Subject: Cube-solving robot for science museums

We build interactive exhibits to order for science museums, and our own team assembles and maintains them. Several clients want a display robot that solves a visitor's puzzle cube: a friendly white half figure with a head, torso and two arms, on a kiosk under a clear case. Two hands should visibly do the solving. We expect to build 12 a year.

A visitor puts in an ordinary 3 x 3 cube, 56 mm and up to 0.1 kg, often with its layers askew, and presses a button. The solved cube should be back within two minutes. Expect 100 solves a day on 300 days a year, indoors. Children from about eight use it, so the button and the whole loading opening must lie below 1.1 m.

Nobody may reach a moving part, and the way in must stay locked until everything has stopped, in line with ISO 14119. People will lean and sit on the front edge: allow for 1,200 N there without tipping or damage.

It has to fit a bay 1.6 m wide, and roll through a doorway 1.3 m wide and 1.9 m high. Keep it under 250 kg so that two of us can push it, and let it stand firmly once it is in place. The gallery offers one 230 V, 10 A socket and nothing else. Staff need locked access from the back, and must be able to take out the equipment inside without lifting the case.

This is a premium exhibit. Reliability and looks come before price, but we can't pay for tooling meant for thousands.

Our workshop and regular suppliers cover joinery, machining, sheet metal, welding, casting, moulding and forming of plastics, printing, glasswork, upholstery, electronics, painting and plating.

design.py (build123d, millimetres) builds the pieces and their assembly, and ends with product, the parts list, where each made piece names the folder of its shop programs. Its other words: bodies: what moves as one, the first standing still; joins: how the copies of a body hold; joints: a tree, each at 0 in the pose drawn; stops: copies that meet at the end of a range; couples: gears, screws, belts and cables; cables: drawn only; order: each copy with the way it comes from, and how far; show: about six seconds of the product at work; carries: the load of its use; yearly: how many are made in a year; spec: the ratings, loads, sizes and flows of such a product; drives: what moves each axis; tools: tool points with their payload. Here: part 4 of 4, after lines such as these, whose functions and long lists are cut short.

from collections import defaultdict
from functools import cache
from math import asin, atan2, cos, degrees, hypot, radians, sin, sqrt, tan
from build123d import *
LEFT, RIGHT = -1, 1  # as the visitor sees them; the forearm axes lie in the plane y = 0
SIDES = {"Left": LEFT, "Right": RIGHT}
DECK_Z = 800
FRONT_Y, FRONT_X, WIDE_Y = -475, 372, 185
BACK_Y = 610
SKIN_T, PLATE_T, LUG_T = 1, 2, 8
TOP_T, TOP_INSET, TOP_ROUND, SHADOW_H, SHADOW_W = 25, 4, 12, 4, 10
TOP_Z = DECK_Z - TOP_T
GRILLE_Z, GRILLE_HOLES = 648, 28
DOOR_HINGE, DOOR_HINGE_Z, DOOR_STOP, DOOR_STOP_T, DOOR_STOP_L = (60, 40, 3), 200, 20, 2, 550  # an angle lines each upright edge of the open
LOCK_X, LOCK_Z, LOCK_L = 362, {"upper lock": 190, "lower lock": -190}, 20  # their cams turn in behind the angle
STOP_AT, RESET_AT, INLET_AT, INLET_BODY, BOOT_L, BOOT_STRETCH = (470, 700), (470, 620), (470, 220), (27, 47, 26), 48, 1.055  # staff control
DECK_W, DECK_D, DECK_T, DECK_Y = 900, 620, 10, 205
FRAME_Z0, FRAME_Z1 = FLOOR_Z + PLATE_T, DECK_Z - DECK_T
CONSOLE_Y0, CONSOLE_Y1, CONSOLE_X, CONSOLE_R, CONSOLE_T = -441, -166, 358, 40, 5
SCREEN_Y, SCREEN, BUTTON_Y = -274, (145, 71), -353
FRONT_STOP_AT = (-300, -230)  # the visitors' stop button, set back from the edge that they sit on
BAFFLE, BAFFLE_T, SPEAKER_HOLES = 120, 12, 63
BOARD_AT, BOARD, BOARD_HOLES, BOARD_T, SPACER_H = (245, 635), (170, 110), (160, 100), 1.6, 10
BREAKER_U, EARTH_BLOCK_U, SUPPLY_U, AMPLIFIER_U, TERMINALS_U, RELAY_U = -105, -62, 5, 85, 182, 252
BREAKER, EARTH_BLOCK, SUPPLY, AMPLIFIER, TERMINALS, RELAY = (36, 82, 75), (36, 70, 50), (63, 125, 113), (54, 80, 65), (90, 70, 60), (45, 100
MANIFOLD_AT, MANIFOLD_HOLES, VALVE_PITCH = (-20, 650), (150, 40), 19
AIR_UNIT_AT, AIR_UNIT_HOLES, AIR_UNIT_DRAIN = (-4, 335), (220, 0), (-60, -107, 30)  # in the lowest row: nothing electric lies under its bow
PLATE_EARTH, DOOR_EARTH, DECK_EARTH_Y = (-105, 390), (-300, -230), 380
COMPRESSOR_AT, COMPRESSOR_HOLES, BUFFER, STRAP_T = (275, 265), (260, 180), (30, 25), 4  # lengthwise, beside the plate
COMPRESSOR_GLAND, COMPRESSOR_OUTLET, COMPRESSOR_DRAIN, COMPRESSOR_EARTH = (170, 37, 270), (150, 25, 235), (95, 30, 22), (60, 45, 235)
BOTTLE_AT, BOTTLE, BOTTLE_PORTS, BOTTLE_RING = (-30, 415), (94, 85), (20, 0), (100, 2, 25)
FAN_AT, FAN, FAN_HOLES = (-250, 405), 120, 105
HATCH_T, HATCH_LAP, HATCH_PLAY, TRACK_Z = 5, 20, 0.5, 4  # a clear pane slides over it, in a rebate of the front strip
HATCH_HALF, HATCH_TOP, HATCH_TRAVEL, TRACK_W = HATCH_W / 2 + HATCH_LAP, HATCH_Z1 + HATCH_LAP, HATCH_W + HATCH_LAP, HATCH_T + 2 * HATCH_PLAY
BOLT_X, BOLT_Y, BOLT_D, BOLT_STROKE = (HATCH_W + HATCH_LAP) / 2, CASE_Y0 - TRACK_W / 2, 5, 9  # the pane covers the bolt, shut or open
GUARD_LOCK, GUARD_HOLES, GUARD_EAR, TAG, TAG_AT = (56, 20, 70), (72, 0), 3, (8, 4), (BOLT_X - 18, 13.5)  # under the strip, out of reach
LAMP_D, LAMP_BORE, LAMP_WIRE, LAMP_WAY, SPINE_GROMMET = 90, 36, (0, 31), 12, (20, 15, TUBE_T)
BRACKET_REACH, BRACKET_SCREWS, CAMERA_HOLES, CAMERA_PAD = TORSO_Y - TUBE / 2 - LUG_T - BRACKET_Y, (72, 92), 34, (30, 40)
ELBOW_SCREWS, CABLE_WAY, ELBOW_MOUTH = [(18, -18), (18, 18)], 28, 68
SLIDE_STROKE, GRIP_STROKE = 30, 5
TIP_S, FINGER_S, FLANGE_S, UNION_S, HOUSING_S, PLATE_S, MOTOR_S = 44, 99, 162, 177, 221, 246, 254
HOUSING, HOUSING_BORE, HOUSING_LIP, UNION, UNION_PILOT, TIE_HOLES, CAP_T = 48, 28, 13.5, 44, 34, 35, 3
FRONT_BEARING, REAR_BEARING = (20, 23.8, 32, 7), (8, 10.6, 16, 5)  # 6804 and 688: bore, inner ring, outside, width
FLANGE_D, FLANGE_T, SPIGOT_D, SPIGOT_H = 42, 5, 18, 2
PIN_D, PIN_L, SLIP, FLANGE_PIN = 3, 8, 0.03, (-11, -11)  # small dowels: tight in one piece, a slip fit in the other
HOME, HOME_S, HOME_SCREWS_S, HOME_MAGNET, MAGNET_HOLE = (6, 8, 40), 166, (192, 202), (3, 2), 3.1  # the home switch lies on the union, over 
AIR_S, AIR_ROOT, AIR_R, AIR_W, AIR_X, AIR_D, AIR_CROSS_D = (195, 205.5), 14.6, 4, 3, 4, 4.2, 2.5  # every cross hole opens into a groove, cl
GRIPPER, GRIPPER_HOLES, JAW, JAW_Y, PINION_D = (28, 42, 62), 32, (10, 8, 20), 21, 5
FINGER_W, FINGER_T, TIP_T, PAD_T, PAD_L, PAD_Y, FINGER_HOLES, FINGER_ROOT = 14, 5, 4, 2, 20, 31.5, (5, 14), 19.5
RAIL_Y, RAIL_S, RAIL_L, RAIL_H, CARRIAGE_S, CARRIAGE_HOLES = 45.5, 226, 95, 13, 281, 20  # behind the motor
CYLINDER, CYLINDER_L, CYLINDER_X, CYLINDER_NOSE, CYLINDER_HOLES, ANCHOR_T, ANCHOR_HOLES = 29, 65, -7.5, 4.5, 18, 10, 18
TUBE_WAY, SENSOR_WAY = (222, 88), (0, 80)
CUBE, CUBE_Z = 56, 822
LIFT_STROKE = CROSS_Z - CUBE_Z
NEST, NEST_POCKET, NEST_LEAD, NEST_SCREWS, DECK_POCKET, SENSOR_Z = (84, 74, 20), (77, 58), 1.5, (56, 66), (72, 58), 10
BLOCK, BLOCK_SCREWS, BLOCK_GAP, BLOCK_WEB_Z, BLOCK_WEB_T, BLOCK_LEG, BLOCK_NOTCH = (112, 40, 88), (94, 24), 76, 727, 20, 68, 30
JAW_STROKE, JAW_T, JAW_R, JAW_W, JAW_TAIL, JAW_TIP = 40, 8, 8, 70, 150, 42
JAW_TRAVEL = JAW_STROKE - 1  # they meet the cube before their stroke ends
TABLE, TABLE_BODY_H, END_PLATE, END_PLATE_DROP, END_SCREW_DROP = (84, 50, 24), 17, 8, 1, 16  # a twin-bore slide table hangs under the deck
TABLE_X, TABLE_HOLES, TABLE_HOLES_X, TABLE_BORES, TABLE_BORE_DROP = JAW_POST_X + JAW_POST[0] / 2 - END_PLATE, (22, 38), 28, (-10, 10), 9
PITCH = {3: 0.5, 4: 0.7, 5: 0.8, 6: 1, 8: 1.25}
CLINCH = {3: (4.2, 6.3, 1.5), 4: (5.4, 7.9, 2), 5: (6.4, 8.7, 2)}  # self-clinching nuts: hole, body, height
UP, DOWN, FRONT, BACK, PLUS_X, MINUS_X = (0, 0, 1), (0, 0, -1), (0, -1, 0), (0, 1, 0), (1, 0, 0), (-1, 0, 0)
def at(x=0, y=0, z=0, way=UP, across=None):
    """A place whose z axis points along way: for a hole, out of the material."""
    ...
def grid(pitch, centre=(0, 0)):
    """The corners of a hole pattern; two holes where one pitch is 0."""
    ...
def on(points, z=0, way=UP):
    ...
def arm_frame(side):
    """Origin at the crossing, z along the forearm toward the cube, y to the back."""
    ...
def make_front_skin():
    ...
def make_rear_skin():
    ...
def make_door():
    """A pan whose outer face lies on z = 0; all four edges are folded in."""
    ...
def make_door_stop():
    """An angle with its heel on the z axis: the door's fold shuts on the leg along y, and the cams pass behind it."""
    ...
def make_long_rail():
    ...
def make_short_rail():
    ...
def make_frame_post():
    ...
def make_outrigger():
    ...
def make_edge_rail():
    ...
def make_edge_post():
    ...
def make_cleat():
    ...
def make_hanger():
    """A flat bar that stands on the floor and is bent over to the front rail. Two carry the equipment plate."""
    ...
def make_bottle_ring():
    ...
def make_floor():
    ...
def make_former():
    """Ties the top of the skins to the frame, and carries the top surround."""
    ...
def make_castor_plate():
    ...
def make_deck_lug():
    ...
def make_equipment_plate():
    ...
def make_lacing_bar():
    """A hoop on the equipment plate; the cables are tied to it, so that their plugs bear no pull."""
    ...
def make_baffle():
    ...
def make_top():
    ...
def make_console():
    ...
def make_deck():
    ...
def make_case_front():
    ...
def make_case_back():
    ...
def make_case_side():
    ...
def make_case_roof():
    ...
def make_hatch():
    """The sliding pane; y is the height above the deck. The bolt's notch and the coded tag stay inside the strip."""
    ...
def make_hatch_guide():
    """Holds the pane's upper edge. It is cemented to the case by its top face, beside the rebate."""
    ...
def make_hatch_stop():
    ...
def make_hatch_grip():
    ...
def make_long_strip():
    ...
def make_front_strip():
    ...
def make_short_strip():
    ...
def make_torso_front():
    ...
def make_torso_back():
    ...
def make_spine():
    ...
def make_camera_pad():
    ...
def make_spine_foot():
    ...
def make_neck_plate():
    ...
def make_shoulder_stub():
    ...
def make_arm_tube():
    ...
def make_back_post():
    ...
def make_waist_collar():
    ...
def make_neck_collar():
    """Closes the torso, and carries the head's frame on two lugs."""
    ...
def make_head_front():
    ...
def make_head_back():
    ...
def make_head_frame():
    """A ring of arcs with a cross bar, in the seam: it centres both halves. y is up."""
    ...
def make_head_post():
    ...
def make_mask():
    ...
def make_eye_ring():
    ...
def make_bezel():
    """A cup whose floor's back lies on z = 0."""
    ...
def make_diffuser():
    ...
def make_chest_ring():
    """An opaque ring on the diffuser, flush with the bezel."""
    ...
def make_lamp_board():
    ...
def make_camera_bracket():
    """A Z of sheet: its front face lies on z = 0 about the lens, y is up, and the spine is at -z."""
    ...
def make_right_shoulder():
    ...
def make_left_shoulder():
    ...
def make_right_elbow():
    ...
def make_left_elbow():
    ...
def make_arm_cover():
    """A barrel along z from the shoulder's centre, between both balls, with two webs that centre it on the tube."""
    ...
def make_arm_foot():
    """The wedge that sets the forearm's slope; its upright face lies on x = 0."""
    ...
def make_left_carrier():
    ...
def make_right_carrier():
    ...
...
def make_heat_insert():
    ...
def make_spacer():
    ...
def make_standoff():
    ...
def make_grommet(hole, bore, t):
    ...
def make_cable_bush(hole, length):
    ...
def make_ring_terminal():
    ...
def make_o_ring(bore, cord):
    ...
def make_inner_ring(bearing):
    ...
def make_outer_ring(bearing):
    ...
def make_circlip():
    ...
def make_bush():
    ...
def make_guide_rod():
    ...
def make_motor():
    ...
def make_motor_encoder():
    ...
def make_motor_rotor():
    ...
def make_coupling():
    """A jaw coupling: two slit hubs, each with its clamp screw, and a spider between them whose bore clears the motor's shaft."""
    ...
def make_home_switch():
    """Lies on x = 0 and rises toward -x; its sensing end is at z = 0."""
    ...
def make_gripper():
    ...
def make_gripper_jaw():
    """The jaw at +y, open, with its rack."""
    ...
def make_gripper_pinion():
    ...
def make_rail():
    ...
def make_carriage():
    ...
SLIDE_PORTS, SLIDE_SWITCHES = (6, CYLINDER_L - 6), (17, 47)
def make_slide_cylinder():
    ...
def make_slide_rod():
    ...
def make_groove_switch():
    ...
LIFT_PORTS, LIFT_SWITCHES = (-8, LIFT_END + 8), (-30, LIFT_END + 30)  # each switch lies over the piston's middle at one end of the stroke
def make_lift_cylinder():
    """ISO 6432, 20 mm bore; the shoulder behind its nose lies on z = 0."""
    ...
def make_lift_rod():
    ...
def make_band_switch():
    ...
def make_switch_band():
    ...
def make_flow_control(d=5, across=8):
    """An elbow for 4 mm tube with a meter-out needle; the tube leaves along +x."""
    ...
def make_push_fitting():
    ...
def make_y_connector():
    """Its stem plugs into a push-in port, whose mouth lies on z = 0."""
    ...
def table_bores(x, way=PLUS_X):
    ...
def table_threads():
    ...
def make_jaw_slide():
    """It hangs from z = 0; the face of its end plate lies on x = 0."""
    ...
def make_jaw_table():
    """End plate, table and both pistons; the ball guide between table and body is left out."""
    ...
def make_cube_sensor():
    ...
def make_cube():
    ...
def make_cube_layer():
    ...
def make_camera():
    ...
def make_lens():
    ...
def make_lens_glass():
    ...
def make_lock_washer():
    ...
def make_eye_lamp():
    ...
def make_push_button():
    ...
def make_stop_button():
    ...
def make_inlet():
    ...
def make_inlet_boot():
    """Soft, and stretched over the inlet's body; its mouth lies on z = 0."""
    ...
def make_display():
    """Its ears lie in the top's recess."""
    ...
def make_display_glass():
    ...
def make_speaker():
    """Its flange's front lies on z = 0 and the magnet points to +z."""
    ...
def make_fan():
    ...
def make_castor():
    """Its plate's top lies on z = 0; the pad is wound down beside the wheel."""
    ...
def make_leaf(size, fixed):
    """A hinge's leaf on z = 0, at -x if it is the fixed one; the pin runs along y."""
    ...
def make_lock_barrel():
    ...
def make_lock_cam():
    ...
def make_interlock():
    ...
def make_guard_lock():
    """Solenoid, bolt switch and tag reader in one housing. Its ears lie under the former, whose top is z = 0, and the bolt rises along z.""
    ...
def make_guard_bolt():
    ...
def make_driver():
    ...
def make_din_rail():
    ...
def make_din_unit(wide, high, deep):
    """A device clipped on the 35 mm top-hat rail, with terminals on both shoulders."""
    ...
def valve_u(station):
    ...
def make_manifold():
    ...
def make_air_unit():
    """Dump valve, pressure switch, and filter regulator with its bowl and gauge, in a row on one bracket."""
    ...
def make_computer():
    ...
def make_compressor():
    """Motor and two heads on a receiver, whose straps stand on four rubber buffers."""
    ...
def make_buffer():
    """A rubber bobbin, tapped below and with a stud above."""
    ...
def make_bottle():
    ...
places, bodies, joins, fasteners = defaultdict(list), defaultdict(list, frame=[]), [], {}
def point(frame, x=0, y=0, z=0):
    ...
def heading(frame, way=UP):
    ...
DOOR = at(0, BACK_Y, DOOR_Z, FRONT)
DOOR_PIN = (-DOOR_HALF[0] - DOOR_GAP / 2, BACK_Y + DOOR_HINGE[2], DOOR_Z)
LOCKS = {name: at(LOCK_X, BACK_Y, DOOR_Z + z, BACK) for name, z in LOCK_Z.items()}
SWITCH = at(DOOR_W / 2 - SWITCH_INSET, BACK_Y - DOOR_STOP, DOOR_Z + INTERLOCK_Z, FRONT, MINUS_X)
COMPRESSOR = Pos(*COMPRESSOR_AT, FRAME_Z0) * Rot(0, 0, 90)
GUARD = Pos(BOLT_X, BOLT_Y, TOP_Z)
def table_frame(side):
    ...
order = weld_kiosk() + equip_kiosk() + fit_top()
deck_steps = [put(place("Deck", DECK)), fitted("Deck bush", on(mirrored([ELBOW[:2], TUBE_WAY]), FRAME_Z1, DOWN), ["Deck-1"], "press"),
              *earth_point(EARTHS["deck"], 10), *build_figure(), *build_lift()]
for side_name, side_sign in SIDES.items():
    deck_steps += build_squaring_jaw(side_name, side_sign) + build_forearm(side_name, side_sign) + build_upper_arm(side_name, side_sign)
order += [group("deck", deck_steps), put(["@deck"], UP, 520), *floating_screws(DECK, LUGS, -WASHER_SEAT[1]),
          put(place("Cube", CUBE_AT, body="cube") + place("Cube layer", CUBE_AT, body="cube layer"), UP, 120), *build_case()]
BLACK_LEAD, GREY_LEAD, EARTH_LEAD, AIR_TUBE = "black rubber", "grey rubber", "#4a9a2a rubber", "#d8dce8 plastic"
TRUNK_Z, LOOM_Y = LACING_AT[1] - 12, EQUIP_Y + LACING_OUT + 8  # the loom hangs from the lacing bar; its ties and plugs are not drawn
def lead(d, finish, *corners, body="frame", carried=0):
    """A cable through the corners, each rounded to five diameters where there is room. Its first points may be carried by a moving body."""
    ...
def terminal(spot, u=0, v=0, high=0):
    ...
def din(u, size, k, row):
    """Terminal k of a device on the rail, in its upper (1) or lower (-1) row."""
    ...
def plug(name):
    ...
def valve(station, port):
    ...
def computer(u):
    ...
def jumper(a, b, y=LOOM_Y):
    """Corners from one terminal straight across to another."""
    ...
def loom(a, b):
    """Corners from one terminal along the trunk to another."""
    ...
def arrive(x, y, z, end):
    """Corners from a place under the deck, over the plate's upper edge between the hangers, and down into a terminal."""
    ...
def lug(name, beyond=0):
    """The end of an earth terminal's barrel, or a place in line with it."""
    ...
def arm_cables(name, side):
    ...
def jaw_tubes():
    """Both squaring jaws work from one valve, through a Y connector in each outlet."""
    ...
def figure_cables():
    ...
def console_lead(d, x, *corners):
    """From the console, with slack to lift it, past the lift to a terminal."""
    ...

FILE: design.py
def back_lead(d, start, end, finish=GREY_LEAD):
    """From the back of the kiosk, behind the post, to a terminal."""
    y, z = BACK_Y - 75, start[2]
    return lead(d, finish, start, (start[0], y, z), (end.X, y, z), (end.X, y, end.Z), end)


def earth_lead(name, end):
    """From an earth screw, level to the front of the plate, and up to the earth block."""
    turn = lug(name, 12)
    return lead(3, EARTH_LEAD, lug(name), turn, (turn.X, LOOM_Y + 6, turn.Z), (end.X, LOOM_Y + 6, end.Z), end)


def on_compressor(spot, out=0):
    return Vector(point(COMPRESSOR, spot[0], spot[1] + out, spot[2]))


INLET = Vector(INLET_AT[0], BACK_Y - INLET_BODY[2], INLET_AT[1])
FAN_LEAD, USB, DRAIN = Vector(FAN_AT[0] + 28, FAN_AT[1] + 56, FRAME_Z0 + 25), plug("usb") + (0, 4, 0), terminal(AIR_UNIT_AT, *AIR_UNIT_DRAIN)
AIR_IN, AIR_OUT, AIR_VALVES = terminal(AIR_UNIT_AT, -98, 0, 30), terminal(AIR_UNIT_AT, 98, 0, 30), terminal(MANIFOLD_AT, 98.5, 0, 12)
DOOR_LUG, GUARD_LEAD = Vector(point(DOOR, DOOR_EARTH[0], DOOR_EARTH[1] + 18, SKIN_T + 2.5)), Vector(point(GUARD, z=TOP_T - 0.5 - GUARD_LOCK[2]))
BOTTLE_IN = [Vector(x, y, FRAME_Z0 + BOTTLE[1]) for x, y in grid(BOTTLE_PORTS, BOTTLE_AT)]
fuses = [din(TERMINALS_U, TERMINALS, k, row) for row in (1, -1) for k in range(10)]
relay = [din(RELAY_U, RELAY, k, row) for row in (1, -1) for k in range(5)]
earths = [din(EARTH_BLOCK_U, EARTH_BLOCK, k, row) for row in (1, -1) for k in range(4)]

# 230 V, 3.5 A: inlet (switch, 10 A fuse, boot) > 30 mA breaker > supply and compressor, live and neutral 1.5 mm2.
# Earth, 1.5 mm2: inlet > earth block > supply, compressor, plate, deck and frame, each by its own lead; frame > door.
# 24 V, 10 A from the supply > fused terminals > both stepper drivers (2.5 A each), safety relay (0.6 A), board (1 A), computer (1.1 A), amplifier (0.5 A), fan (0.2 A).
# 5 V: the board's regulator (0.1 A) for its logic, the home switches and the drivers' inputs; the computer's USB ports for camera and display (0.4 A each).
# Wrist motors (2.8 A, 4 x 0.5 mm2) and their encoders: each to its driver through the elbow; step, direction and alarm to the board. No brakes.
# The drivers stay powered, so the wrists keep their count; at power-up each finds its home switch, an input of the board.
# Both stop buttons, door switch, guard lock (bolt and tag) and reset button: inputs of the safety relay. Stop buttons and door need the staff's reset.
# The relay switches the drivers' safe-torque-off inputs (2 x 10 mA each), the dump valve (0.13 A) and the guard lock's solenoid (0.25 A).
# A spring keeps the hatch bolted. With the cube down and the hands back the board asks for it (24 V, 5 mA); the relay stops the drivers, dumps the air, and draws the bolt 1 s later.
# The board holds the six valves (0.04 A each) as they are in a stop, so none starts a stroke; the lift and the jaws go slack, and only the slides stay held.
# Slide, lift and jaw switches, cube sensor, pressure switch and start button: inputs of the board. Chest lamp and eyes: outputs of the board.
# Leads of switches and lamps have two cores or more in one sheath.
# Plugs at the board: JST PH for the 5 V leads (drivers, home switches), XH for the 24 V switches, cube sensor (four pins) and valves, VH for the lamps, MSTB for supply and relay.
# Air, 5 bar: compressor > service unit > valves 0, 1 grippers (3 bar, through the rotary unions), 2, 3 slides, 4 squaring jaws (2.5 bar), 5 lift.
# Condensate: filter and receiver > bottle by the door.
cables = [
    back_lead(7, tuple(INLET + (0, 0, 2.5)), din(BREAKER_U, BREAKER, 1, -1), BLACK_LEAD),
    back_lead(3, tuple(INLET - (0, 0, 4)), earths[4], EARTH_LEAD),
    earth_lead("plate", earths[5]), earth_lead("frame", earths[6]),
    lead(3, EARTH_LEAD, lug("compressor"), lug("compressor", 25), (190, LOOM_Y + 6, 340), (earths[7].X, LOOM_Y + 6, earths[7].Z), earths[7]),
    lead(3, EARTH_LEAD, *jumper(earths[3], din(SUPPLY_U, SUPPLY, 0, -1))),
    lead(3, EARTH_LEAD, lug("deck"), lug("deck", 30), (lug("deck", 30).X, LOOM_Y + 6, 730), (earths[0].X, LOOM_Y + 6, earths[0].Z + 60), (earths[0].X, LOOM_Y + 6, earths[0].Z), earths[0]),
    lead(3, EARTH_LEAD, DOOR_LUG, DOOR_LUG + (0, 0, 130), (-340, 540, 360), (-340, 500, 150), lug("door", 30), lug("door"), body="door", carried=2),  # slack for the door's swing
    lead(7, BLACK_LEAD, *jumper(din(BREAKER_U, BREAKER, 3, 1), din(SUPPLY_U, SUPPLY, 2, -1), LOOM_Y + 12)),
    lead(7, BLACK_LEAD, on_compressor(COMPRESSOR_GLAND, -12), on_compressor(COMPRESSOR_GLAND, 50), *jumper(on_compressor(COMPRESSOR_GLAND, 50) + (0, 0, 100), din(BREAKER_U, BREAKER, 1, 1))[2:]),
    lead(6, GREY_LEAD, *jumper(din(SUPPLY_U, SUPPLY, 5, 1), fuses[10], LOOM_Y + 12)),
    lead(4, GREY_LEAD, *jumper(fuses[12], relay[5], LOOM_Y + 6)),
    lead(4, GREY_LEAD, *jumper(fuses[4], plug("supply"))),
    lead(4, GREY_LEAD, *jumper(fuses[16], computer(72))),
    lead(3, GREY_LEAD, *loom(fuses[0], din(AMPLIFIER_U, AMPLIFIER, 1, 1))),
    lead(4, BLACK_LEAD, fuses[14], (fuses[14].X, FAN_LEAD.Y, fuses[14].Z), (fuses[14].X, FAN_LEAD.Y, 220), (FAN_LEAD.X, FAN_LEAD.Y, 170), FAN_LEAD),
    lead(4, GREY_LEAD, *jumper(relay[2], plug("relay"))),
    lead(4, GREY_LEAD, *loom(relay[6], terminal(AIR_UNIT_AT, 60, 10, 56))),
    lead(3, GREY_LEAD, *loom(terminal(AIR_UNIT_AT, 0, 0, 72), plug("pressure"))),
    lead(5, GREY_LEAD, *loom(plug("valves"), terminal(MANIFOLD_AT, valve_u(0), -52, 51))),
    lead(4, BLACK_LEAD, USB, USB + (-35, 0, 0), (USB.X - 35, LOOM_Y + 24, USB.Z), (computer(-48).X, LOOM_Y + 24, computer(-48).Z), computer(-48)),
    lead(3, BLACK_LEAD, *jumper(computer(48), din(AMPLIFIER_U, AMPLIFIER, 1, -1))),
    back_lead(4, (STOP_AT[0], BACK_Y - 47, STOP_AT[1]), relay[8]),
    back_lead(4, (RESET_AT[0], BACK_Y - 37, RESET_AT[1]), relay[9]),
    back_lead(4, point(SWITCH, 15, 0, 13), relay[7]),
    lead(5, GREY_LEAD, GUARD_LEAD, GUARD_LEAD - (0, 0, 50), (GUARD_LEAD.X, -40, GUARD_LEAD.Z - 50), *arrive(GUARD_LEAD.X, 100, 720, relay[3])),
    lead(3, GREY_LEAD, (0, NEST[1] / 2 + 20, DECK_Z + SENSOR_Z), (*SENSOR_WAY, DECK_Z + SENSOR_Z), *arrive(*SENSOR_WAY, 745, plug("cube"))),
    console_lead(4, -97, (0, SCREEN_Y, TOP_Z), (0, SCREEN_Y, 560), computer(-24)),
    console_lead(3, -90, (0, BUTTON_Y, DECK_Z + CONSOLE_T - 37), (0, BUTTON_Y, 560), plug("start")),
    console_lead(3, -83, (0, FRONT_Y + SKIN_T + BAFFLE_T + 34, GRILLE_Z), (0, -385, GRILLE_Z), din(AMPLIFIER_U, AMPLIFIER, 4, 1)),
    console_lead(4, -104, (*FRONT_STOP_AT, DECK_Z + CONSOLE_T - 47), (*FRONT_STOP_AT, 560), relay[4]),
    lead(8, AIR_TUBE, on_compressor(COMPRESSOR_OUTLET), on_compressor(COMPRESSOR_OUTLET, 45), AIR_IN + (45, 0, 0), AIR_IN),
    lead(8, AIR_TUBE, AIR_OUT, AIR_OUT - (30, 0, 0), (AIR_OUT.X - 30, AIR_VALVES.Y, AIR_VALVES.Z), AIR_VALVES),
    lead(6, AIR_TUBE, DRAIN, DRAIN - (0, 0, 25), (BOTTLE_IN[1].X, BOTTLE_IN[1].Y, DRAIN.Z - 25), BOTTLE_IN[1]),
    lead(6, AIR_TUBE, on_compressor(COMPRESSOR_DRAIN), on_compressor(COMPRESSOR_DRAIN, 90), (100, 455, 150), (60, 455, 225), BOTTLE_IN[0] + (0, 0, 48), BOTTLE_IN[0]),
    *arm_cables("Left", LEFT), *arm_cables("Right", RIGHT), *jaw_tubes(), *figure_cables(),
]
for n, (z, switch_z, state) in enumerate(zip(LIFT_PORTS, LIFT_SWITCHES, ("up", "down"))):
    z, switch_z, y = BLOCK_WEB_Z + z - 17, BLOCK_WEB_Z + switch_z + 8, 80 + 10 * n
    cables += [lead(4, AIR_TUBE, (0, 22, z), (0, 22, z - 25), (0, y, z - 25), *arrive(0, y, 722 - 6 * n, valve(5, n))),
               lead(2.5, GREY_LEAD, (0, -18, switch_z), (0, -32, switch_z), (-70, -32, switch_z), (-70, y, switch_z), *arrive(-70, y, 736, plug(f"lift {state}")))]


def copies(piece, shape):
    return [spot * shape for spot in places[piece]]


if __name__ == "__main__":
    assembly = Compound(children=[
        *copies("Floor", make_floor()),  # Floor
        *copies("Clinch nut M4", make_clinch_nut(4)),  # Clinch nut M4
        *copies("Castor plate", make_castor_plate()),  # Castor plate
        *copies("Bottle ring", make_bottle_ring()),  # Bottle ring
        *copies("Outrigger", make_outrigger()),  # Outrigger
        *copies("Edge post", make_edge_post()),  # Edge post
        *copies("Edge rail", make_edge_rail()),  # Edge rail
        *copies("Hanger", make_hanger()),  # Hanger
        *copies("Cleat", make_cleat()),  # Cleat
        *copies("Frame post", make_frame_post()),  # Frame post
        *copies("Long rail", make_long_rail()),  # Long rail
        *copies("Short rail", make_short_rail()),  # Short rail
        *copies("Equipment plate", make_equipment_plate()),  # Equipment plate
        *copies("Lacing bar", make_lacing_bar()),  # Lacing bar
        *copies("Clinch nut M3", make_clinch_nut(3)),  # Clinch nut M3
        *copies("Deck lug", make_deck_lug()),  # Deck lug
        *copies("Former", make_former()),  # Former
        *copies("Front skin", make_front_skin()),  # Front skin
        *copies("Rear skin", make_rear_skin()),  # Rear skin
        *copies("Door stop", make_door_stop()),  # Door stop
        *copies("Door hinge fixed leaf", make_leaf(DOOR_HINGE, fixed=True)),  # Door hinge fixed leaf
        *copies("Door hinge moving leaf", make_leaf(DOOR_HINGE, fixed=False)),  # Door hinge moving leaf
        *copies("Door", make_door()),  # Door
        *copies("Earth stud", make_stud()),  # Earth stud
        *copies("Door stud", make_stud()),  # Door stud
        *copies("Clinch nut M5", make_clinch_nut(5)),  # Clinch nut M5
        *copies("Castor", make_castor()),  # Castor
        *copies("Baffle", make_baffle()),  # Baffle
        *copies("Speaker", make_speaker()),  # Speaker
        *copies("Stepper driver", make_driver()),  # Stepper driver
        *copies("DIN rail", make_din_rail()),  # DIN rail
        *copies("Supply", make_din_unit(*SUPPLY)),  # Supply
        *copies("Breaker", make_din_unit(*BREAKER)),  # Breaker
        *copies("Earth block", make_din_unit(*EARTH_BLOCK)),  # Earth block
        *copies("Terminal row", make_din_unit(*TERMINALS)),  # Terminal row
        *copies("Safety relay", make_din_unit(*RELAY)),  # Safety relay
        *copies("Amplifier", make_din_unit(*AMPLIFIER)),  # Amplifier
        *copies("Computer", make_computer()),  # Computer
        *copies("Air unit", make_air_unit()),  # Air unit
        *copies("Valve manifold", make_manifold()),  # Valve manifold
        *copies("Y connector", make_y_connector()),  # Y connector
        *copies("Earth terminal", make_ring_terminal()),  # Earth terminal
        *copies("Lock washer", make_lock_washer()),  # Lock washer
        *copies("Nut M4", make_nut(4, 7, 3.2)),  # Nut M4
        *copies("Standoff", make_standoff()),  # Standoff
        *copies("IO board", make_io_board()),  # IO board
        *copies("Large washer", make_large_washer()),  # Large washer
        *copies("Buffer", make_buffer()),  # Buffer
        *copies("Nut M8", make_nut(8, 13, 6.8)),  # Nut M8
        *copies("Drain bottle", make_bottle()),  # Drain bottle
        *copies("Compressor", make_compressor()),  # Compressor
        *copies("Fan", make_fan()),  # Fan
        *copies("Mains inlet", make_inlet()),  # Mains inlet
        *copies("Inlet boot", make_inlet_boot()),  # Inlet boot
        *copies("Nut M3", make_nut(3, 5.5, 2.4)),  # Nut M3
        *copies("Stop button", make_stop_button()),  # Stop button
        *copies("Panel nut", make_nut(22, 25, 3)),  # Panel nut
        *copies("Push button", make_push_button()),  # Push button
        *copies("Lock barrel", make_lock_barrel()),  # Lock barrel
        *copies("Lock nut", make_nut(19, 22, 3)),  # Lock nut
        *copies("Lock cam", make_lock_cam()),  # Lock cam
        *copies("Interlock switch", make_interlock()),  # Interlock switch
        *copies("Interlock magnet", make_interlock()),  # Interlock magnet
        *copies("Guard lock", make_guard_lock()),  # Guard lock
        *copies("Guard bolt", make_guard_bolt()),  # Guard bolt
        *copies("Top surround", make_top()),  # Top surround
        *copies("Console", make_console()),  # Console
        *copies("Display", make_display()),  # Display
        *copies("Display glass", make_display_glass()),  # Display glass
        *copies("Deck", make_deck()),  # Deck
        *copies("Deck bush", make_cable_bush(CABLE_WAY, DECK_T - 0.5)),  # Deck bush
        *copies("Spine foot", make_spine_foot()),  # Spine foot
        *copies("Spine", make_spine()),  # Spine
        *copies("Neck plate", make_neck_plate()),  # Neck plate
        *copies("Shoulder stub", make_shoulder_stub()),  # Shoulder stub
        *copies("Back post", make_back_post()),  # Back post
        *copies("Camera pad", make_camera_pad()),  # Camera pad
        *copies("Waist collar", make_waist_collar()),  # Waist collar
        *copies("Torso front", make_torso_front()),  # Torso front
        *copies("Bezel", make_bezel()),  # Bezel
        *copies("Diffuser", make_diffuser()),  # Diffuser
        *copies("Chest ring", make_chest_ring()),  # Chest ring
        *copies("Head front", make_head_front()),  # Head front
        *copies("Mask", make_mask()),  # Mask
        *copies("Head frame", make_head_frame()),  # Head frame
        *copies("Eye ring", make_eye_ring()),  # Eye ring
        *copies("Eye lamp", make_eye_lamp()),  # Eye lamp
        *copies("Heat insert", make_heat_insert()),  # Heat insert
        *copies("Spine grommet", make_grommet(*SPINE_GROMMET)),  # Spine grommet
        *copies("Camera bracket", make_camera_bracket()),  # Camera bracket
        *copies("Lamp bush", make_cable_bush(LAMP_WAY, 6)),  # Lamp bush
        *copies("Camera", make_camera()),  # Camera
        *copies("Lens", make_lens()),  # Lens
        *copies("Lens glass", make_lens_glass()),  # Lens glass
        *copies("Spacer", make_spacer()),  # Spacer
        *copies("Lamp board", make_lamp_board()),  # Lamp board
        *copies("Torso back", make_torso_back()),  # Torso back
        *copies("Neck collar", make_neck_collar()),  # Neck collar
        *copies("Head post", make_head_post()),  # Head post
        *copies("Head back", make_head_back()),  # Head back
        *copies("Lift block", make_lift_block()),  # Lift block
        *copies("Lift cylinder", make_lift_cylinder()),  # Lift cylinder
        *copies("Band switch", make_band_switch()),  # Band switch
        *copies("Switch band", make_switch_band()),  # Switch band
        *copies("Yoke", make_yoke()),  # Yoke
        *copies("Guide rod", make_guide_rod()),  # Guide rod
        *copies("Cradle", make_cradle()),  # Cradle
        *copies("Bush", make_bush()),  # Bush
        *copies("Lift rod", make_lift_rod()),  # Lift rod
        *copies("Flow control G1/8", make_flow_control(9.73, 13)),  # Flow control G1/8
        *copies("Thin nut M8", make_nut(8, 13, 4)),  # Thin nut M8
        *copies("Nest", make_nest()),  # Nest
        *copies("Cube sensor", make_cube_sensor()),  # Cube sensor
        *copies("Jaw slide", make_jaw_slide()),  # Jaw slide
        *copies("Jaw table", make_jaw_table()),  # Jaw table
        *copies("Jaw post", make_jaw_post()),  # Jaw post
        *copies("Push fitting", make_push_fitting()),  # Push fitting
        *copies("Jaw cover", make_jaw_cover()),  # Jaw cover

        *copies("Squaring jaw", make_squaring_jaw()),  # Squaring jaw
        *copies("Arm foot", make_arm_foot()),  # Arm foot
        *copies("Left carrier", make_left_carrier()),  # Left carrier
        *copies("Rail", make_rail()),  # Rail
        *copies("Carriage", make_carriage()),  # Carriage
        *copies("Slide cylinder", make_slide_cylinder()),  # Slide cylinder
        *copies("Groove switch", make_groove_switch()),  # Groove switch
        *copies("Slide rod", make_slide_rod()),  # Slide rod
        *copies("Flow control M5", make_flow_control()),  # Flow control M5
        *copies("Anchor", make_anchor()),  # Anchor
        *copies("Dowel", make_dowel(5, 16)),  # Dowel
        *copies("Small dowel", make_dowel(PIN_D, PIN_L)),  # Small dowel
        *copies("Saddle", make_saddle()),  # Saddle
        *copies("Wrist shaft", make_wrist_shaft()),  # Wrist shaft
        *copies("Gripper", make_gripper()),  # Gripper
        *copies("Gripper jaw", make_gripper_jaw()),  # Gripper jaw
        *copies("Finger", make_finger()),  # Finger
        *copies("Finger pad", make_finger_pad()),  # Finger pad
        *copies("Gripper pinion", make_gripper_pinion()),  # Gripper pinion
        *copies("Front bearing inner ring", make_inner_ring(FRONT_BEARING)),  # Front bearing inner ring
        *copies("Front bearing outer ring", make_outer_ring(FRONT_BEARING)),  # Front bearing outer ring
        *copies("Rear bearing inner ring", make_inner_ring(REAR_BEARING)),  # Rear bearing inner ring
        *copies("Rear bearing outer ring", make_outer_ring(REAR_BEARING)),  # Rear bearing outer ring
        *copies("Coupling", make_coupling()),  # Coupling
        *copies("Motor rotor", make_motor_rotor()),  # Motor rotor
        *copies("Bearing cap", make_bearing_cap()),  # Bearing cap
        *copies("Circlip", make_circlip()),  # Circlip
        *copies("Union seal", make_o_ring(16, 1.5)),  # Union seal
        *copies("Union body", make_union_body()),  # Union body
        *copies("Home switch", make_home_switch()),  # Home switch
        *copies("Home magnet", make_disc(*HOME_MAGNET)),  # Home magnet
        *copies("Coupling housing", make_coupling_housing()),  # Coupling housing
        *copies("Left motor plate", make_left_motor_plate()),  # Left motor plate
        *copies("Motor", make_motor()),  # Motor
        *copies("Motor encoder", make_motor_encoder()),  # Motor encoder
        *copies("Gripper adapter", make_gripper_adapter()),  # Gripper adapter
        *copies("Port seal", make_o_ring(4, 1)),  # Port seal
        *copies("Left shoulder", make_left_shoulder()),  # Left shoulder
        *copies("Left elbow", make_left_elbow()),  # Left elbow
        *copies("Arm tube", make_arm_tube()),  # Arm tube
        *copies("Arm cover", make_arm_cover()),  # Arm cover
        *copies("Right carrier", make_right_carrier()),  # Right carrier
        *copies("Right motor plate", make_right_motor_plate()),  # Right motor plate
        *copies("Right shoulder", make_right_shoulder()),  # Right shoulder
        *copies("Right elbow", make_right_elbow()),  # Right elbow
        *copies("Cube", make_cube()),  # Cube
        *copies("Cube layer", make_cube_layer()),  # Cube layer
        *copies("Case front", make_case_front()),  # Case front
        *copies("Case back", make_case_back()),  # Case back
        *copies("Case side", make_case_side()),  # Case side
        *copies("Case roof", make_case_roof()),  # Case roof
        *copies("Front strip", make_front_strip()),  # Front strip
        *copies("Long strip", make_long_strip()),  # Long strip
        *copies("Short strip", make_short_strip()),  # Short strip
        *copies("Hatch", make_hatch()),  # Hatch
        *copies("Hatch tag", make_disc(*TAG)),  # Hatch tag
        *copies("Hatch grip", make_hatch_grip()),  # Hatch grip
        *copies("Hatch guide", make_hatch_guide()),  # Hatch guide
        *copies("Hatch stop", make_hatch_stop()),  # Hatch stop
        *copies("Button screw M3x20", make_button_screw(3, 20)),  # Button screw M3x20
        *copies("Button screw M3x6", make_button_screw(3, 6)),  # Button screw M3x6
        *copies("Button screw M4x10", make_button_screw(4, 10)),  # Button screw M4x10
        *copies("Button screw M4x12", make_button_screw(4, 12)),  # Button screw M4x12
        *copies("Button screw M4x16", make_button_screw(4, 16)),  # Button screw M4x16
        *copies("Button screw M4x30", make_button_screw(4, 30)),  # Button screw M4x30
        *copies("Button screw M4x6", make_button_screw(4, 6)),  # Button screw M4x6
        *copies("Button screw M4x8", make_button_screw(4, 8)),  # Button screw M4x8
        *copies("Button screw M5x35", make_button_screw(5, 35)),  # Button screw M5x35
        *copies("Button screw M5x50", make_button_screw(5, 50)),  # Button screw M5x50
        *copies("Button screw M8x16", make_button_screw(8, 16)),  # Button screw M8x16
        *copies("Cap screw M3x10", make_cap_screw(3, 10)),  # Cap screw M3x10
        *copies("Cap screw M3x12", make_cap_screw(3, 12)),  # Cap screw M3x12
        *copies("Cap screw M3x16", make_cap_screw(3, 16)),  # Cap screw M3x16
        *copies("Cap screw M3x8", make_cap_screw(3, 8)),  # Cap screw M3x8
        *copies("Cap screw M4x10", make_cap_screw(4, 10)),  # Cap screw M4x10
        *copies("Cap screw M4x12", make_cap_screw(4, 12)),  # Cap screw M4x12
        *copies("Cap screw M4x16", make_cap_screw(4, 16)),  # Cap screw M4x16
        *copies("Cap screw M5x12", make_cap_screw(5, 12)),  # Cap screw M5x12
        *copies("Cap screw M5x16", make_cap_screw(5, 16)),  # Cap screw M5x16
        *copies("Cap screw M6x10", make_cap_screw(6, 10)),  # Cap screw M6x10
        *copies("Cap screw M6x16", make_cap_screw(6, 16)),  # Cap screw M6x16
        *copies("Cap screw M6x20", make_cap_screw(6, 20)),  # Cap screw M6x20
        *copies("Cap screw M8x12", make_cap_screw(8, 12)),  # Cap screw M8x12
        *copies("Cap screw M8x20", make_cap_screw(8, 20)),  # Cap screw M8x20
        *copies("Countersunk screw M3x10", make_countersunk_screw(3, 10)),  # Countersunk screw M3x10
        *copies("Countersunk screw M3x8", make_countersunk_screw(3, 8)),  # Countersunk screw M3x8
        *copies("Countersunk screw M4x12", make_countersunk_screw(4, 12)),  # Countersunk screw M4x12
        *copies("Countersunk screw M4x20", make_countersunk_screw(4, 20)),  # Countersunk screw M4x20
        *copies("Countersunk screw M4x40", make_countersunk_screw(4, 40)),  # Countersunk screw M4x40
        *copies("Set screw M3x6", make_set_screw(3, 6)),  # Set screw M3x6
        *copies("Set screw M5x8", make_set_screw(5, 8)),  # Set screw M5x8
        *copies("Tapping screw 3.5x9.5", make_tapping_screw(3.5, 9.5)),  # Tapping screw 3.5x9.5
        *copies("Tapping screw 4.2x16", make_tapping_screw(4.2, 16)),  # Tapping screw 4.2x16
    ])


def made(piece, material, finish, **more):
    return {piece: {"folder": piece.lower().replace(" ", "_"), "material": material, "finish": finish, **more}}


def bought(piece, name, material, finish, grams, threads=(), **more):
    return {piece: {"bought": name, "material": material, "finish": finish, "grams": grams, **({"threads": list(threads)} if threads else {}), **more}}


def thread(spots, d, depth, pitch=None, male=False):
    """Threads that run from each spot into the material, or down a stud."""
    return [{"male": male, "d": d, "pitch": pitch or PITCH[d], "from": point(spot), "to": point(spot, z=-depth)} for spot in spots]


STEEL, SHEET, ALU, ACETAL = "mild steel S235", "steel DC01", "aluminium 6061-T6", "acetal (POM)"
WHITE, BLACK, GREY, SILVER, DARK = "white paint", "black paint", "light grey paint", "aluminium", "#16161a anodised aluminium"
MOTOR_NAME = "closed-loop NEMA stepper motor 23, 56 x 76, D shaft 8, 1.9 N m, 2.8 A, 1000-line encoder"
GRIPPER_NAME = "parallel gripper air cylinder, 20 mm bore, 10 mm stroke, rack and pinion, closing spring, base ports"
RAIL_NAME = "profile rail and carriage miniature 12, long, 95 long, 3.72 kN"
SLIDE_NAME = "compact air cylinder 16 x 30, inside thread M4, magnetic piston, 121 N at 6 bar"
LIFT_NAME = "round air cylinder 20 x 340, plain rear cover, magnetic piston, cushioned, 188 N at 6 bar"
TABLE_NAME = "slide-table air cylinder, twin bore 8, 40 stroke, ball guide, end ports, with end switches, 60 N at 6 bar"
CUBE_NAME, DISPLAY_NAME, LOCK_NAME = "puzzle cube 3 x 3, 56 mm", "6.5 inch USB display, 5 V 2 W", "cam lock 19 x 20, cam 35"
DOOR_HINGE_NAME = "weld-on butt hinge 60 x 40 x 3"
GUARD_NAME = "solenoid bolt guard lock 24 V 6 W, locked by its spring, with bolt switch, coded tag reader and hand release"

pieces = {
    **made("Floor", STEEL, WHITE), **made("Former", STEEL, WHITE), **made("Equipment plate", STEEL, WHITE), **made("Castor plate", STEEL, WHITE), **made("Deck lug", STEEL, WHITE),
    **made("Frame post", STEEL, WHITE), **made("Long rail", STEEL, WHITE), **made("Short rail", STEEL, WHITE), **made("Door stop", STEEL, WHITE), **made("Lacing bar", STEEL, WHITE),
    **made("Outrigger", STEEL, WHITE), **made("Edge post", STEEL, WHITE), **made("Edge rail", STEEL, WHITE), **made("Hanger", STEEL, WHITE), **made("Cleat", STEEL, WHITE), **made("Bottle ring", STEEL, WHITE),
    **made("Front skin", SHEET, WHITE), **made("Rear skin", SHEET, WHITE), **made("Door", SHEET, WHITE), **made("Baffle", "plywood", "plywood"),
    **made("Top surround", "MDF", WHITE), **made("Console", "acrylic", "#0c0e18 plastic"), **made("Deck", ALU, WHITE),
    **made("Case front", "acrylic", "clear"), **made("Case back", "acrylic", "clear"), **made("Case side", "acrylic", "clear"), **made("Case roof", "acrylic", "clear"),
    **made("Hatch", "acrylic", "clear"), **made("Hatch guide", "acrylic", "clear"), **made("Hatch stop", "acrylic", "clear"), **made("Hatch grip", "acrylic", "clear"),
    **made("Front strip", "acrylic", "white plastic"), **made("Long strip", "acrylic", "white plastic"), **made("Short strip", "acrylic", "white plastic"),
    **made("Spine", STEEL, GREY), **made("Spine foot", STEEL, GREY), **made("Neck plate", STEEL, GREY), **made("Shoulder stub", STEEL, GREY), **made("Back post", STEEL, GREY), **made("Camera pad", STEEL, GREY),
    **made("Arm tube", STEEL, "zinc steel"), **made("Torso front", "ABS", WHITE), **made("Torso back", "ABS", WHITE), **made("Waist collar", "PETG", WHITE), **made("Neck collar", "ABS", BLACK),
    **made("Head front", "ABS", WHITE), **made("Head back", "ABS", WHITE), **made("Head frame", "ABS", "white plastic"), **made("Head post", ALU, SILVER), **made("Mask", "ABS", BLACK), **made("Eye ring", ACETAL, "light grey plastic"),
    **made("Bezel", "ABS", "black plastic"), **made("Diffuser", "acrylic", "white plastic"), **made("Chest ring", "acrylic", "light grey plastic"), **made("Lamp board", "FR4", "white"), **made("Camera bracket", "aluminium 5052-H32", SILVER),
    **made("Left shoulder", "ABS", BLACK), **made("Right shoulder", "ABS", BLACK), **made("Left elbow", "ABS", BLACK), **made("Right elbow", "ABS", BLACK), **made("Arm cover", "ABS", WHITE),
    **made("Arm foot", ALU, SILVER), **made("Left carrier", ALU, SILVER), **made("Right carrier", ALU, SILVER), **made("Anchor", ALU, SILVER), **made("Saddle", ALU, SILVER),
    **made("Left motor plate", ALU, SILVER), **made("Right motor plate", ALU, SILVER), **made("Coupling housing", ALU, DARK), **made("Union body", ALU, SILVER),
    **made("Bearing cap", ALU, DARK), **made("Wrist shaft", "aluminium 7075-T6", SILVER), **made("Gripper adapter", ALU, SILVER), **made("Finger", ALU, SILVER), **made("Finger pad", "rubber", "black rubber"),
    **made("Nest", ACETAL, "black plastic"), **made("Cradle", ACETAL, "black plastic"), **made("Yoke", ALU, SILVER), **made("Lift block", ALU, SILVER),
    **made("Squaring jaw", "acrylic", "black plastic"), **made("Jaw post", ALU, DARK), **made("Jaw cover", ACETAL, "white plastic"), **made("IO board", "FR4", "green"),
    **fasteners, "Nut M3": {"bought": "ISO4032 M3"}, "Nut M4": {"bought": "ISO4032 M4"}, "Nut M8": {"bought": "ISO4032 M8"}, "Thin nut M8": {"bought": "ISO4035 M8"},
    "Dowel": {"bought": "ISO2338 5x16"}, "Small dowel": {"bought": "ISO2338 3x8"}, "Home magnet": {"bought": "MAGNET 3x2"},
    **{f"Clinch nut M{m}": {"bought": f"CLINCH M{m}"} for m in CLINCH}, "Earth stud": {"bought": "STUD M4x10"}, "Door stud": {"bought": "STUD M4x10"},
    "Heat insert": {"bought": "INSERT M4x8"}, "Union seal": {"bought": "ORING 16x1.5", "material": "rubber NBR"}, "Port seal": {"bought": "ORING 4x1", "material": "rubber NBR"},
    "Front bearing inner ring": {"bought": "BEARING 6804"}, "Front bearing outer ring": {"bought": "BEARING 6804"},
    "Rear bearing inner ring": {"bought": "BEARING 688"}, "Rear bearing outer ring": {"bought": "BEARING 688"},
    **bought("Circlip", "shaft circlip DIN 471 20 x 1.2, groove 19 x 1.3", "spring steel", "blackened steel", 1.3, flexible=True),
    **bought("Bush", "flanged sintered bush 8 x 12 x 12, flange 16 x 2", "sintered bronze", "bronze", 6),
    **bought("Guide rod", "hardened ground shaft 8 x 420, one end tapped M4", "hardened shaft steel", "chrome", 165, thread([at()], 4, 10)),
    **bought("Spacer", "spacer sleeve 3.2 x 6 x 10", "aluminium", SILVER, 0.5),
    **bought("Standoff", "hexagon standoff M3 x 10, male and female", "brass", "brass", 2, thread([at(z=SPACER_H)], 3, 6) + thread([at()], 3, 6, male=True)),
    **bought("Large washer", "hardened clamping washer DIN 6340 M8, 8.4 x 23 x 4", "steel", "zinc steel", 11.3),
    **bought("Buffer", "anti-vibration mount 30 x 25, M8 stud and M8 thread", "steel and rubber", "black rubber", 45, thread([at(way=DOWN)], 8, 12) + thread([at(z=BUFFER[1] + 16)], 8, 16, male=True)),
    **bought("Drain bottle", "condensate bottle 0.4 l, vented cap with two 6 mm tube ports", "HDPE", "white plastic", 40),
    **bought("Inlet boot", "insulating boot for a C14 inlet module", "rubber", "black rubber", 35),
    **bought("Spine grommet", "rubber grommet for a 20 mm hole, 20 x 15, 2 mm panel", "rubber", "black rubber", 1.6),
    **bought("Lamp bush", "ribbed push-in cable bush for a 12 mm hole, 9 bore", "PA6", "black plastic", 0.4),
    **bought("Deck bush", "ribbed push-in cable bush for a 28 mm hole, 25 bore", "PA6", "white plastic", 2),
    **bought("Y connector", "plug-in pneumatic Y connector, 4 mm stem, two 4 mm tubes", "PBT", "white plastic", 4),
    **bought("Earth terminal", "ring terminal M4, 1.5 mm2, earth", "copper", "tin", 1),
    **bought("Motor", MOTOR_NAME, "aluminium and laminated steel", SILVER, 700), **bought("Motor encoder", MOTOR_NAME, "PA6", "black plastic", 70),
    **bought("Motor rotor", MOTOR_NAME, "steel", "ground steel", 350), **bought("Coupling", "backlash-free jaw coupling 25 x 30, clamp hubs, bores 8 and 8, 5 N m", "aluminium", SILVER, 32),
    **bought("Home switch", "flat Hall switch 8 x 6 x 40, 5 V, open collector", "PBT", "white plastic", 4),
    **bought("Gripper", GRIPPER_NAME, "aluminium", SILVER, 190, thread(on(grid((0, GRIPPER_HOLES)), 0, DOWN), 4, 8)),
    **bought("Gripper jaw", GRIPPER_NAME, "hardened steel", "blackened steel", 24, thread([at(0, JAW_Y, FLANGE_S - FINGER_S + z, BACK) for z in FINGER_HOLES], 3, JAW[1])),
    **bought("Gripper pinion", GRIPPER_NAME, "hardened steel", "blackened steel", 1.2),
    **bought("Rail", RAIL_NAME, "bearing steel", "ground steel", 62),
    **bought("Carriage", RAIL_NAME, "bearing steel", "ground steel", 54, thread([at(-RAIL_H, y, z, MINUS_X) for y, z in grid(CARRIAGE_HOLES)], 3, 3.5)),
    **bought("Slide cylinder", SLIDE_NAME, "aluminium", SILVER, 105, thread(on(grid(CYLINDER_HOLES), 0, DOWN), 4, 8) + thread([at(0, CYLINDER / 2, z, BACK) for z in SLIDE_PORTS], 5, 4.5)),
    **bought("Slide rod", SLIDE_NAME, "stainless steel", "stainless steel", 25, thread([at(z=CYLINDER_L + CYLINDER_NOSE)], 4, 10)),
    **bought("Groove switch", "reed switch for a 4 mm C-groove, 24 V, with clamp screw", "PA6", "black plastic", 0.5),
    **bought("Lift cylinder", LIFT_NAME, "stainless steel 304 and aluminium", SILVER, 260, thread([at(z=20)], 22, 20, 1.5, True) + thread([at(0, 12.5, z, BACK) for z in LIFT_PORTS], 9.73, 5, 0.907)),
    **bought("Lift rod", LIFT_NAME, "stainless steel", "chrome", 180, thread([at(z=44)], 8, 20, male=True)),
    **bought("Band switch", "reed switch for a round cylinder, 24 V", "PA6", "black plastic", 3),
    **bought("Switch band", "band clip for a switch on a 20 mm cylinder", "stainless steel", "stainless steel", 2, flexible=True),
    **bought("Flow control M5", "one-way flow control elbow M5, 4 mm tube", "brass", "nickel", 7, thread([at()], 5, 4, male=True)),
    **bought("Flow control G1/8", "one-way flow control elbow G1/8, 4 mm tube", "brass", "nickel", 16, thread([at()], 9.73, 4, 0.907, True)),
    **bought("Push fitting", "push-in pneumatic fitting M5, 4 mm tube, straight, hexagon socket", "brass", "nickel", 3, thread([at()], 5, 4, male=True)),
    **bought("Jaw slide", TABLE_NAME, "aluminium", SILVER, 160, thread(on(grid(TABLE_HOLES, (TABLE_HOLES_X, 0))), 4, 7) + thread(table_bores(TABLE[0]), 5, 4.5)),
    **bought("Jaw table", TABLE_NAME, "aluminium", SILVER, 100, thread(table_threads(), 4, 7)),
    **bought("Cube sensor", "diffuse optical sensor M5, 24 V PNP", "stainless steel", "stainless steel", 6, thread([at()], 5, 7, male=True)),
    **bought("Cube", CUBE_NAME, "ABS", "#2fbf4a plastic", 62, prop=True), **bought("Cube layer", CUBE_NAME, "ABS", "#2fbf4a plastic", 30, prop=True),
    **bought("Camera", "USB industrial colour camera, C-mount, 5 V 2 W", "aluminium", BLACK, 110, thread(on(grid(CAMERA_HOLES)), 3, 6) + thread([at()], 25.4, 5, 0.794)),
    **bought("Lens", "C-mount lens 8 mm", "aluminium", BLACK, 52, thread([at()], 25.4, 4, 0.794, True)), **bought("Lens glass", "C-mount lens 8 mm", "glass", "clear", 8),
    **bought("Lock washer", "spring lock washer M4, DIN 127 B, 4.1 x 7.6 x 0.9", "spring steel", "zinc steel", 0.2),
    **bought("Eye lamp", "LED pilot lamp 22 mm, flat, white, 24 V 0.5 W", "PC", "white plastic", 15, thread([at()], 22, 18, 1, True)),
    **bought("Push button", "panel push button 22 mm, momentary, flush, 24 V", "stainless steel 304", "stainless steel", 34, thread([at()], 22, 18, 1, True)),
    **bought("Stop button", "emergency stop button 22 mm, 40 mm head, twist release, 2 NC", "PA6", "red plastic", 56, thread([at()], 22, 14, 1, True)),
    **bought("Panel nut", "panel nut M22 x 1", "brass", "nickel", 5, thread([at(z=3)], 22, 3, 1)),
    **bought("Mains inlet", "mains inlet module C14 with two-pole switch and 10 A fuse, flange 50 x 52", "PA6", "black plastic", 30),
    **bought("Display", DISPLAY_NAME, "steel", BLACK, 320), **bought("Display glass", DISPLAY_NAME, "glass", "white plastic", 90),
    **bought("Speaker", "3 inch loudspeaker in a square frame, holes 63, 8 ohm, 10 W", "steel", BLACK, 178), **bought("Fan", "axial fan 120 x 120 x 25, 24 V 4 W", "PBT", "black plastic", 172),
    **bought("Castor", "levelling castor 60, plate 73 x 73, 250 kg", "aluminium", GREY, 650),
    **bought("Door hinge fixed leaf", DOOR_HINGE_NAME, STEEL, WHITE, 33), **bought("Door hinge moving leaf", DOOR_HINGE_NAME, STEEL, WHITE, 28),
    **bought("Guard lock", GUARD_NAME, "zinc", BLACK, 210), **bought("Guard bolt", GUARD_NAME, "stainless steel", "stainless steel", 17),
    **bought("Hatch tag", "uniquely coded RFID tag 8 x 4", "PPS", "white plastic", 0.4),
    **bought("Lock barrel", LOCK_NAME, "zinc", "chrome", 21, thread([at()], 19, LOCK_L, 1, True)), **bought("Lock cam", LOCK_NAME, "zinc", "chrome", 25),
    **bought("Lock nut", "panel nut M19 x 1", "steel", "zinc steel", 3, thread([at(z=3)], 19, 3, 1)),
    **bought("Interlock switch", "coded magnetic safety switch, 2 NC, 24 V, two M4 holes", "PBT", "white plastic", 18),
    **bought("Interlock magnet", "coded magnet for that switch, two M4 holes", "PBT", "white plastic", 18),
    **bought("Stepper driver", "closed-loop stepper driver, 20 to 50 V, 5 A peak, two-channel safe torque off", "aluminium", BLACK, 280),
    **bought("DIN rail", "top-hat rail 35 x 7.5, 410 long", "steel", "zinc steel", 135),
    **bought("Earth block", "protective earth terminal block, 8 ways, 4 mm2, rail clip", "brass and PA6 V0", "#4a9a2a plastic", 70),
    **bought("Breaker", "residual-current breaker with overload trip, 230 V 10 A 30 mA, rail clip", "PA6 V0", "light grey plastic", 200),
    **bought("Terminal row", "fused distribution terminals 24 V 20 A, rail clip", "PA6 V0", "grey plastic", 180),
    **bought("Safety relay", "configurable safety relay 24 V, four two-channel inputs, PNP inputs for reset and request, four safe outputs, one of them timed, a signal contact, rail clip", "PA6 V0", "yellow plastic", 260),
    **bought("Amplifier", "audio amplifier 24 V 10 W, rail clip", "ABS", "black plastic", 110),
    **bought("Supply", "power supply 230 V to 24 V 240 W, 10 A, shrouded terminals, rail clip", "aluminium", SILVER, 1000),
    **bought("Valve manifold", "manifold of six 5/2 solenoid valves 24 V 1 W, with exhaust throttles, two regulators, and pilot checks with bleed buttons on the two slides' stations", "aluminium", SILVER, 1100),
    **bought("Air unit", "air service unit G1/4: filter regulator with automatic drain, pressure switch, soft-start dump valve 24 V 3 W", "aluminium", GREY, 950),
    **bought("Computer", "fanless industrial computer 24 V 25 W", "aluminium", "dark grey paint", 1300),
    **bought("Compressor", "quiet oil-free air compressor 230 V 550 W, 9 l receiver, with pressure switch, safety valve, drain and thermal cut-out", "steel", "blue paint", 22000, thread([at(*COMPRESSOR_EARTH, BACK)], 4, 8)),
}

joints = [
    {"name": "lift", "type": "slide", "on": "frame", "moves": "lift", "at": [0, 0, BLOCK_WEB_Z], "axis": UP, "range": [0, LIFT_STROKE]},
    {"name": "cube", "type": "slide", "on": "lift", "moves": "cube", "at": [0, 0, CUBE_Z], "axis": UP, "range": [0, LIFT_STROKE], "loose": True},  # it lies free, and leaves by the hatch
    {"name": "cube layer", "type": "hinge", "on": "cube", "moves": "cube layer", "at": [0, 0, CUBE_Z], "axis": heading(arm_frame(LEFT)), "after": {"cube": 150}, "holds_by": ["Cube-1", "Cube layer-1"]},  # one of its six
    {"name": "bolt", "type": "slide", "on": "frame", "moves": "bolt", "at": point(GUARD), "axis": DOWN, "range": [0, BOLT_STROKE]},
    {"name": "hatch", "type": "slide", "on": "frame", "moves": "hatch", "at": [0, BOLT_Y, DECK_Z + TRACK_Z], "axis": PLUS_X, "range": [0, HATCH_TRAVEL], "after": {"bolt": BOLT_STROKE}},
    {"name": "door", "type": "hinge", "on": "frame", "moves": "door", "at": DOOR_PIN, "axis": UP, "range": [0, 180], "after": dict.fromkeys(LOCKS, 90), "holds_by": "hand"},
    *[{"name": name, "type": "hinge", "on": "door", "moves": name, "at": point(lock), "axis": BACK, "range": [0, 90], "holds_by": [f"Lock barrel-{n}", f"Lock cam-{n}"]}
      for n, (name, lock) in enumerate(LOCKS.items(), 1)],
]
drives = [{"joint": "lift", "by": ["Lift cylinder-1", "Lift rod-1"], "rated": 110, "peak": 157, "speed": 200},  # lift and slides work at 5 bar, the jaws at 2.5; the grippers are rated at 3 and peak at 5
          {"joint": "bolt", "by": ["Guard lock-1", "Guard bolt-1"], "rated": 3, "peak": 5, "speed": 100}]
couples, tools = [], [{"on": "Cradle-1", "at": [0, 0, CUBE_Z], "payload_kg": 0.1}]
for n, (side_name, side_sign) in enumerate(SIDES.items(), 1):
    hand, frame = side_name.lower(), arm_frame(side_sign)
    joints += [
        {"name": f"{hand} slide", "type": "slide", "on": "frame", "moves": f"{hand} slide", "at": point(frame, -side_sign * CYLINDER_X, RAIL_Y, -CARRIAGE_S), "axis": heading(frame), "range": [0, SLIDE_STROKE]},
        {"name": f"{hand} wrist", "type": "hinge", "on": f"{hand} slide", "moves": f"{hand} wrist", "at": point(frame, z=-UNION_S), "axis": heading(frame), "range": [-180, 180]},
        {"name": f"{hand} grip", "type": "slide", "on": f"{hand} wrist", "moves": f"{hand} front finger", "at": point(frame, 0, -14, -FINGER_S - 5), "axis": BACK, "range": [0, GRIP_STROKE]},
        {"name": f"{hand} rear finger", "type": "slide", "on": f"{hand} wrist", "moves": f"{hand} rear finger", "at": point(frame, 0, 14, -FINGER_S - 5), "axis": FRONT, "range": [0, GRIP_STROKE]},
        {"name": f"{hand} pinion", "type": "hinge", "on": f"{hand} wrist", "moves": f"{hand} pinion", "at": point(frame, z=-FINGER_S - 12), "axis": heading(frame, DOWN)},
        {"name": f"{hand} jaw", "type": "slide", "on": "frame", "moves": f"{hand} jaw", "at": point(table_frame(side_sign), TABLE[0] / 2, 0, -TABLE_BODY_H), "axis": [-side_sign, 0, 0], "range": [0, JAW_STROKE]}]
    couples += [{"follows": f"{hand} pinion", "drive": f"{hand} grip", "ratio": degrees(2 / PINION_D), "between": [f"Gripper pinion-{n}", f"Gripper jaw-{2 * n - 1}"], "unit": True},
                {"follows": f"{hand} rear finger", "drive": f"{hand} pinion", "ratio": radians(PINION_D / 2), "between": [f"Gripper jaw-{2 * n}", f"Gripper pinion-{n}"], "unit": True}]
    drives += [{"joint": f"{hand} slide", "by": [f"Slide cylinder-{n}", f"Slide rod-{n}"], "rated": 70, "peak": 100, "speed": 200},
               {"joint": f"{hand} wrist", "by": [f"Motor-{n}", f"Motor rotor-{n}"], "rated": 0.95, "peak": 1.9, "speed": 450},
               {"joint": f"{hand} grip", "by": [f"Gripper-{n}", f"Gripper jaw-{2 * n - 1}"], "rated": 25, "peak": 42, "speed": 40},
               {"joint": f"{hand} jaw", "by": [f"Jaw slide-{n}", f"Jaw table-{n}"], "rated": 17, "peak": 25, "speed": 150}]
    tools.append({"on": f"Gripper-{n}", "at": point(frame, z=-SLIDE_STROKE), "payload_kg": 0.1})

GRIP = PAD_Y - CUBE / 2
show = [
    {"move": {"left jaw": JAW_TRAVEL, "right jaw": JAW_TRAVEL}, "seconds": 0.4},  # square the cube
    {"move": {"left jaw": 0, "right jaw": 0}, "seconds": 0.4},
    {"move": {"lift": LIFT_STROKE}, "seconds": 1.7},
    {"move": {"left slide": SLIDE_STROKE, "right slide": SLIDE_STROKE}, "seconds": 0.3},
    {"move": {"left grip": GRIP, "right grip": GRIP}, "seconds": 0.2},
    {"move": {"lift": 0, "cube": LIFT_STROKE}, "seconds": 1.7},  # the cradle drops away and the cube stays in the hands
    {"light": True, "seconds": 0.3},
    {"move": {"left wrist": 180, "cube layer": 180}, "seconds": 0.6},  # a half turn of the left layer
    {"move": {"right grip": 0}, "seconds": 0.2},
    {"move": {"right slide": 0}, "seconds": 0.2},
    {"move": {"right wrist": -180}, "seconds": 0.6},
    {"move": {"right slide": SLIDE_STROKE}, "seconds": 0.2},
    {"move": {"right grip": GRIP}, "seconds": 0.2},
]

product = {
    "name": "Cube-solving exhibition robot", "yearly": 12,
    "pieces": pieces, "bodies": dict(bodies), "joins": joins, "joints": joints, "couples": couples, "drives": drives, "tools": tools,
    "stops": [{"joint": "hatch", "at": 0, "between": ["Hatch-1", "Hatch stop-1"]}, {"joint": "hatch", "at": HATCH_TRAVEL, "between": ["Hatch-1", "Hatch stop-2"]},
              {"joint": "door", "at": 0, "between": ["Door-1", "Door stop-1"]}],
    "cables": cables, "order": order, "show": show,
    "carries": [{"on": ["Console-1"], "newtons": 1200}],  # a heavy visitor who sits on it
    "spec": {"grams": 170000,
             "volts": 230, "watts": 800,
             "flows": [{"of": "air", "bar": 5, "in": point(arm_frame(LEFT), 0, UNION / 2 + 1, -s), "out": point(arm_frame(LEFT), way * AIR_X, 0, SPIGOT_H + 2 - FLANGE_S), "bore": 2}
                       for way, s in zip((-1, 1), AIR_S)]},  # through the rotary union to the gripper
}
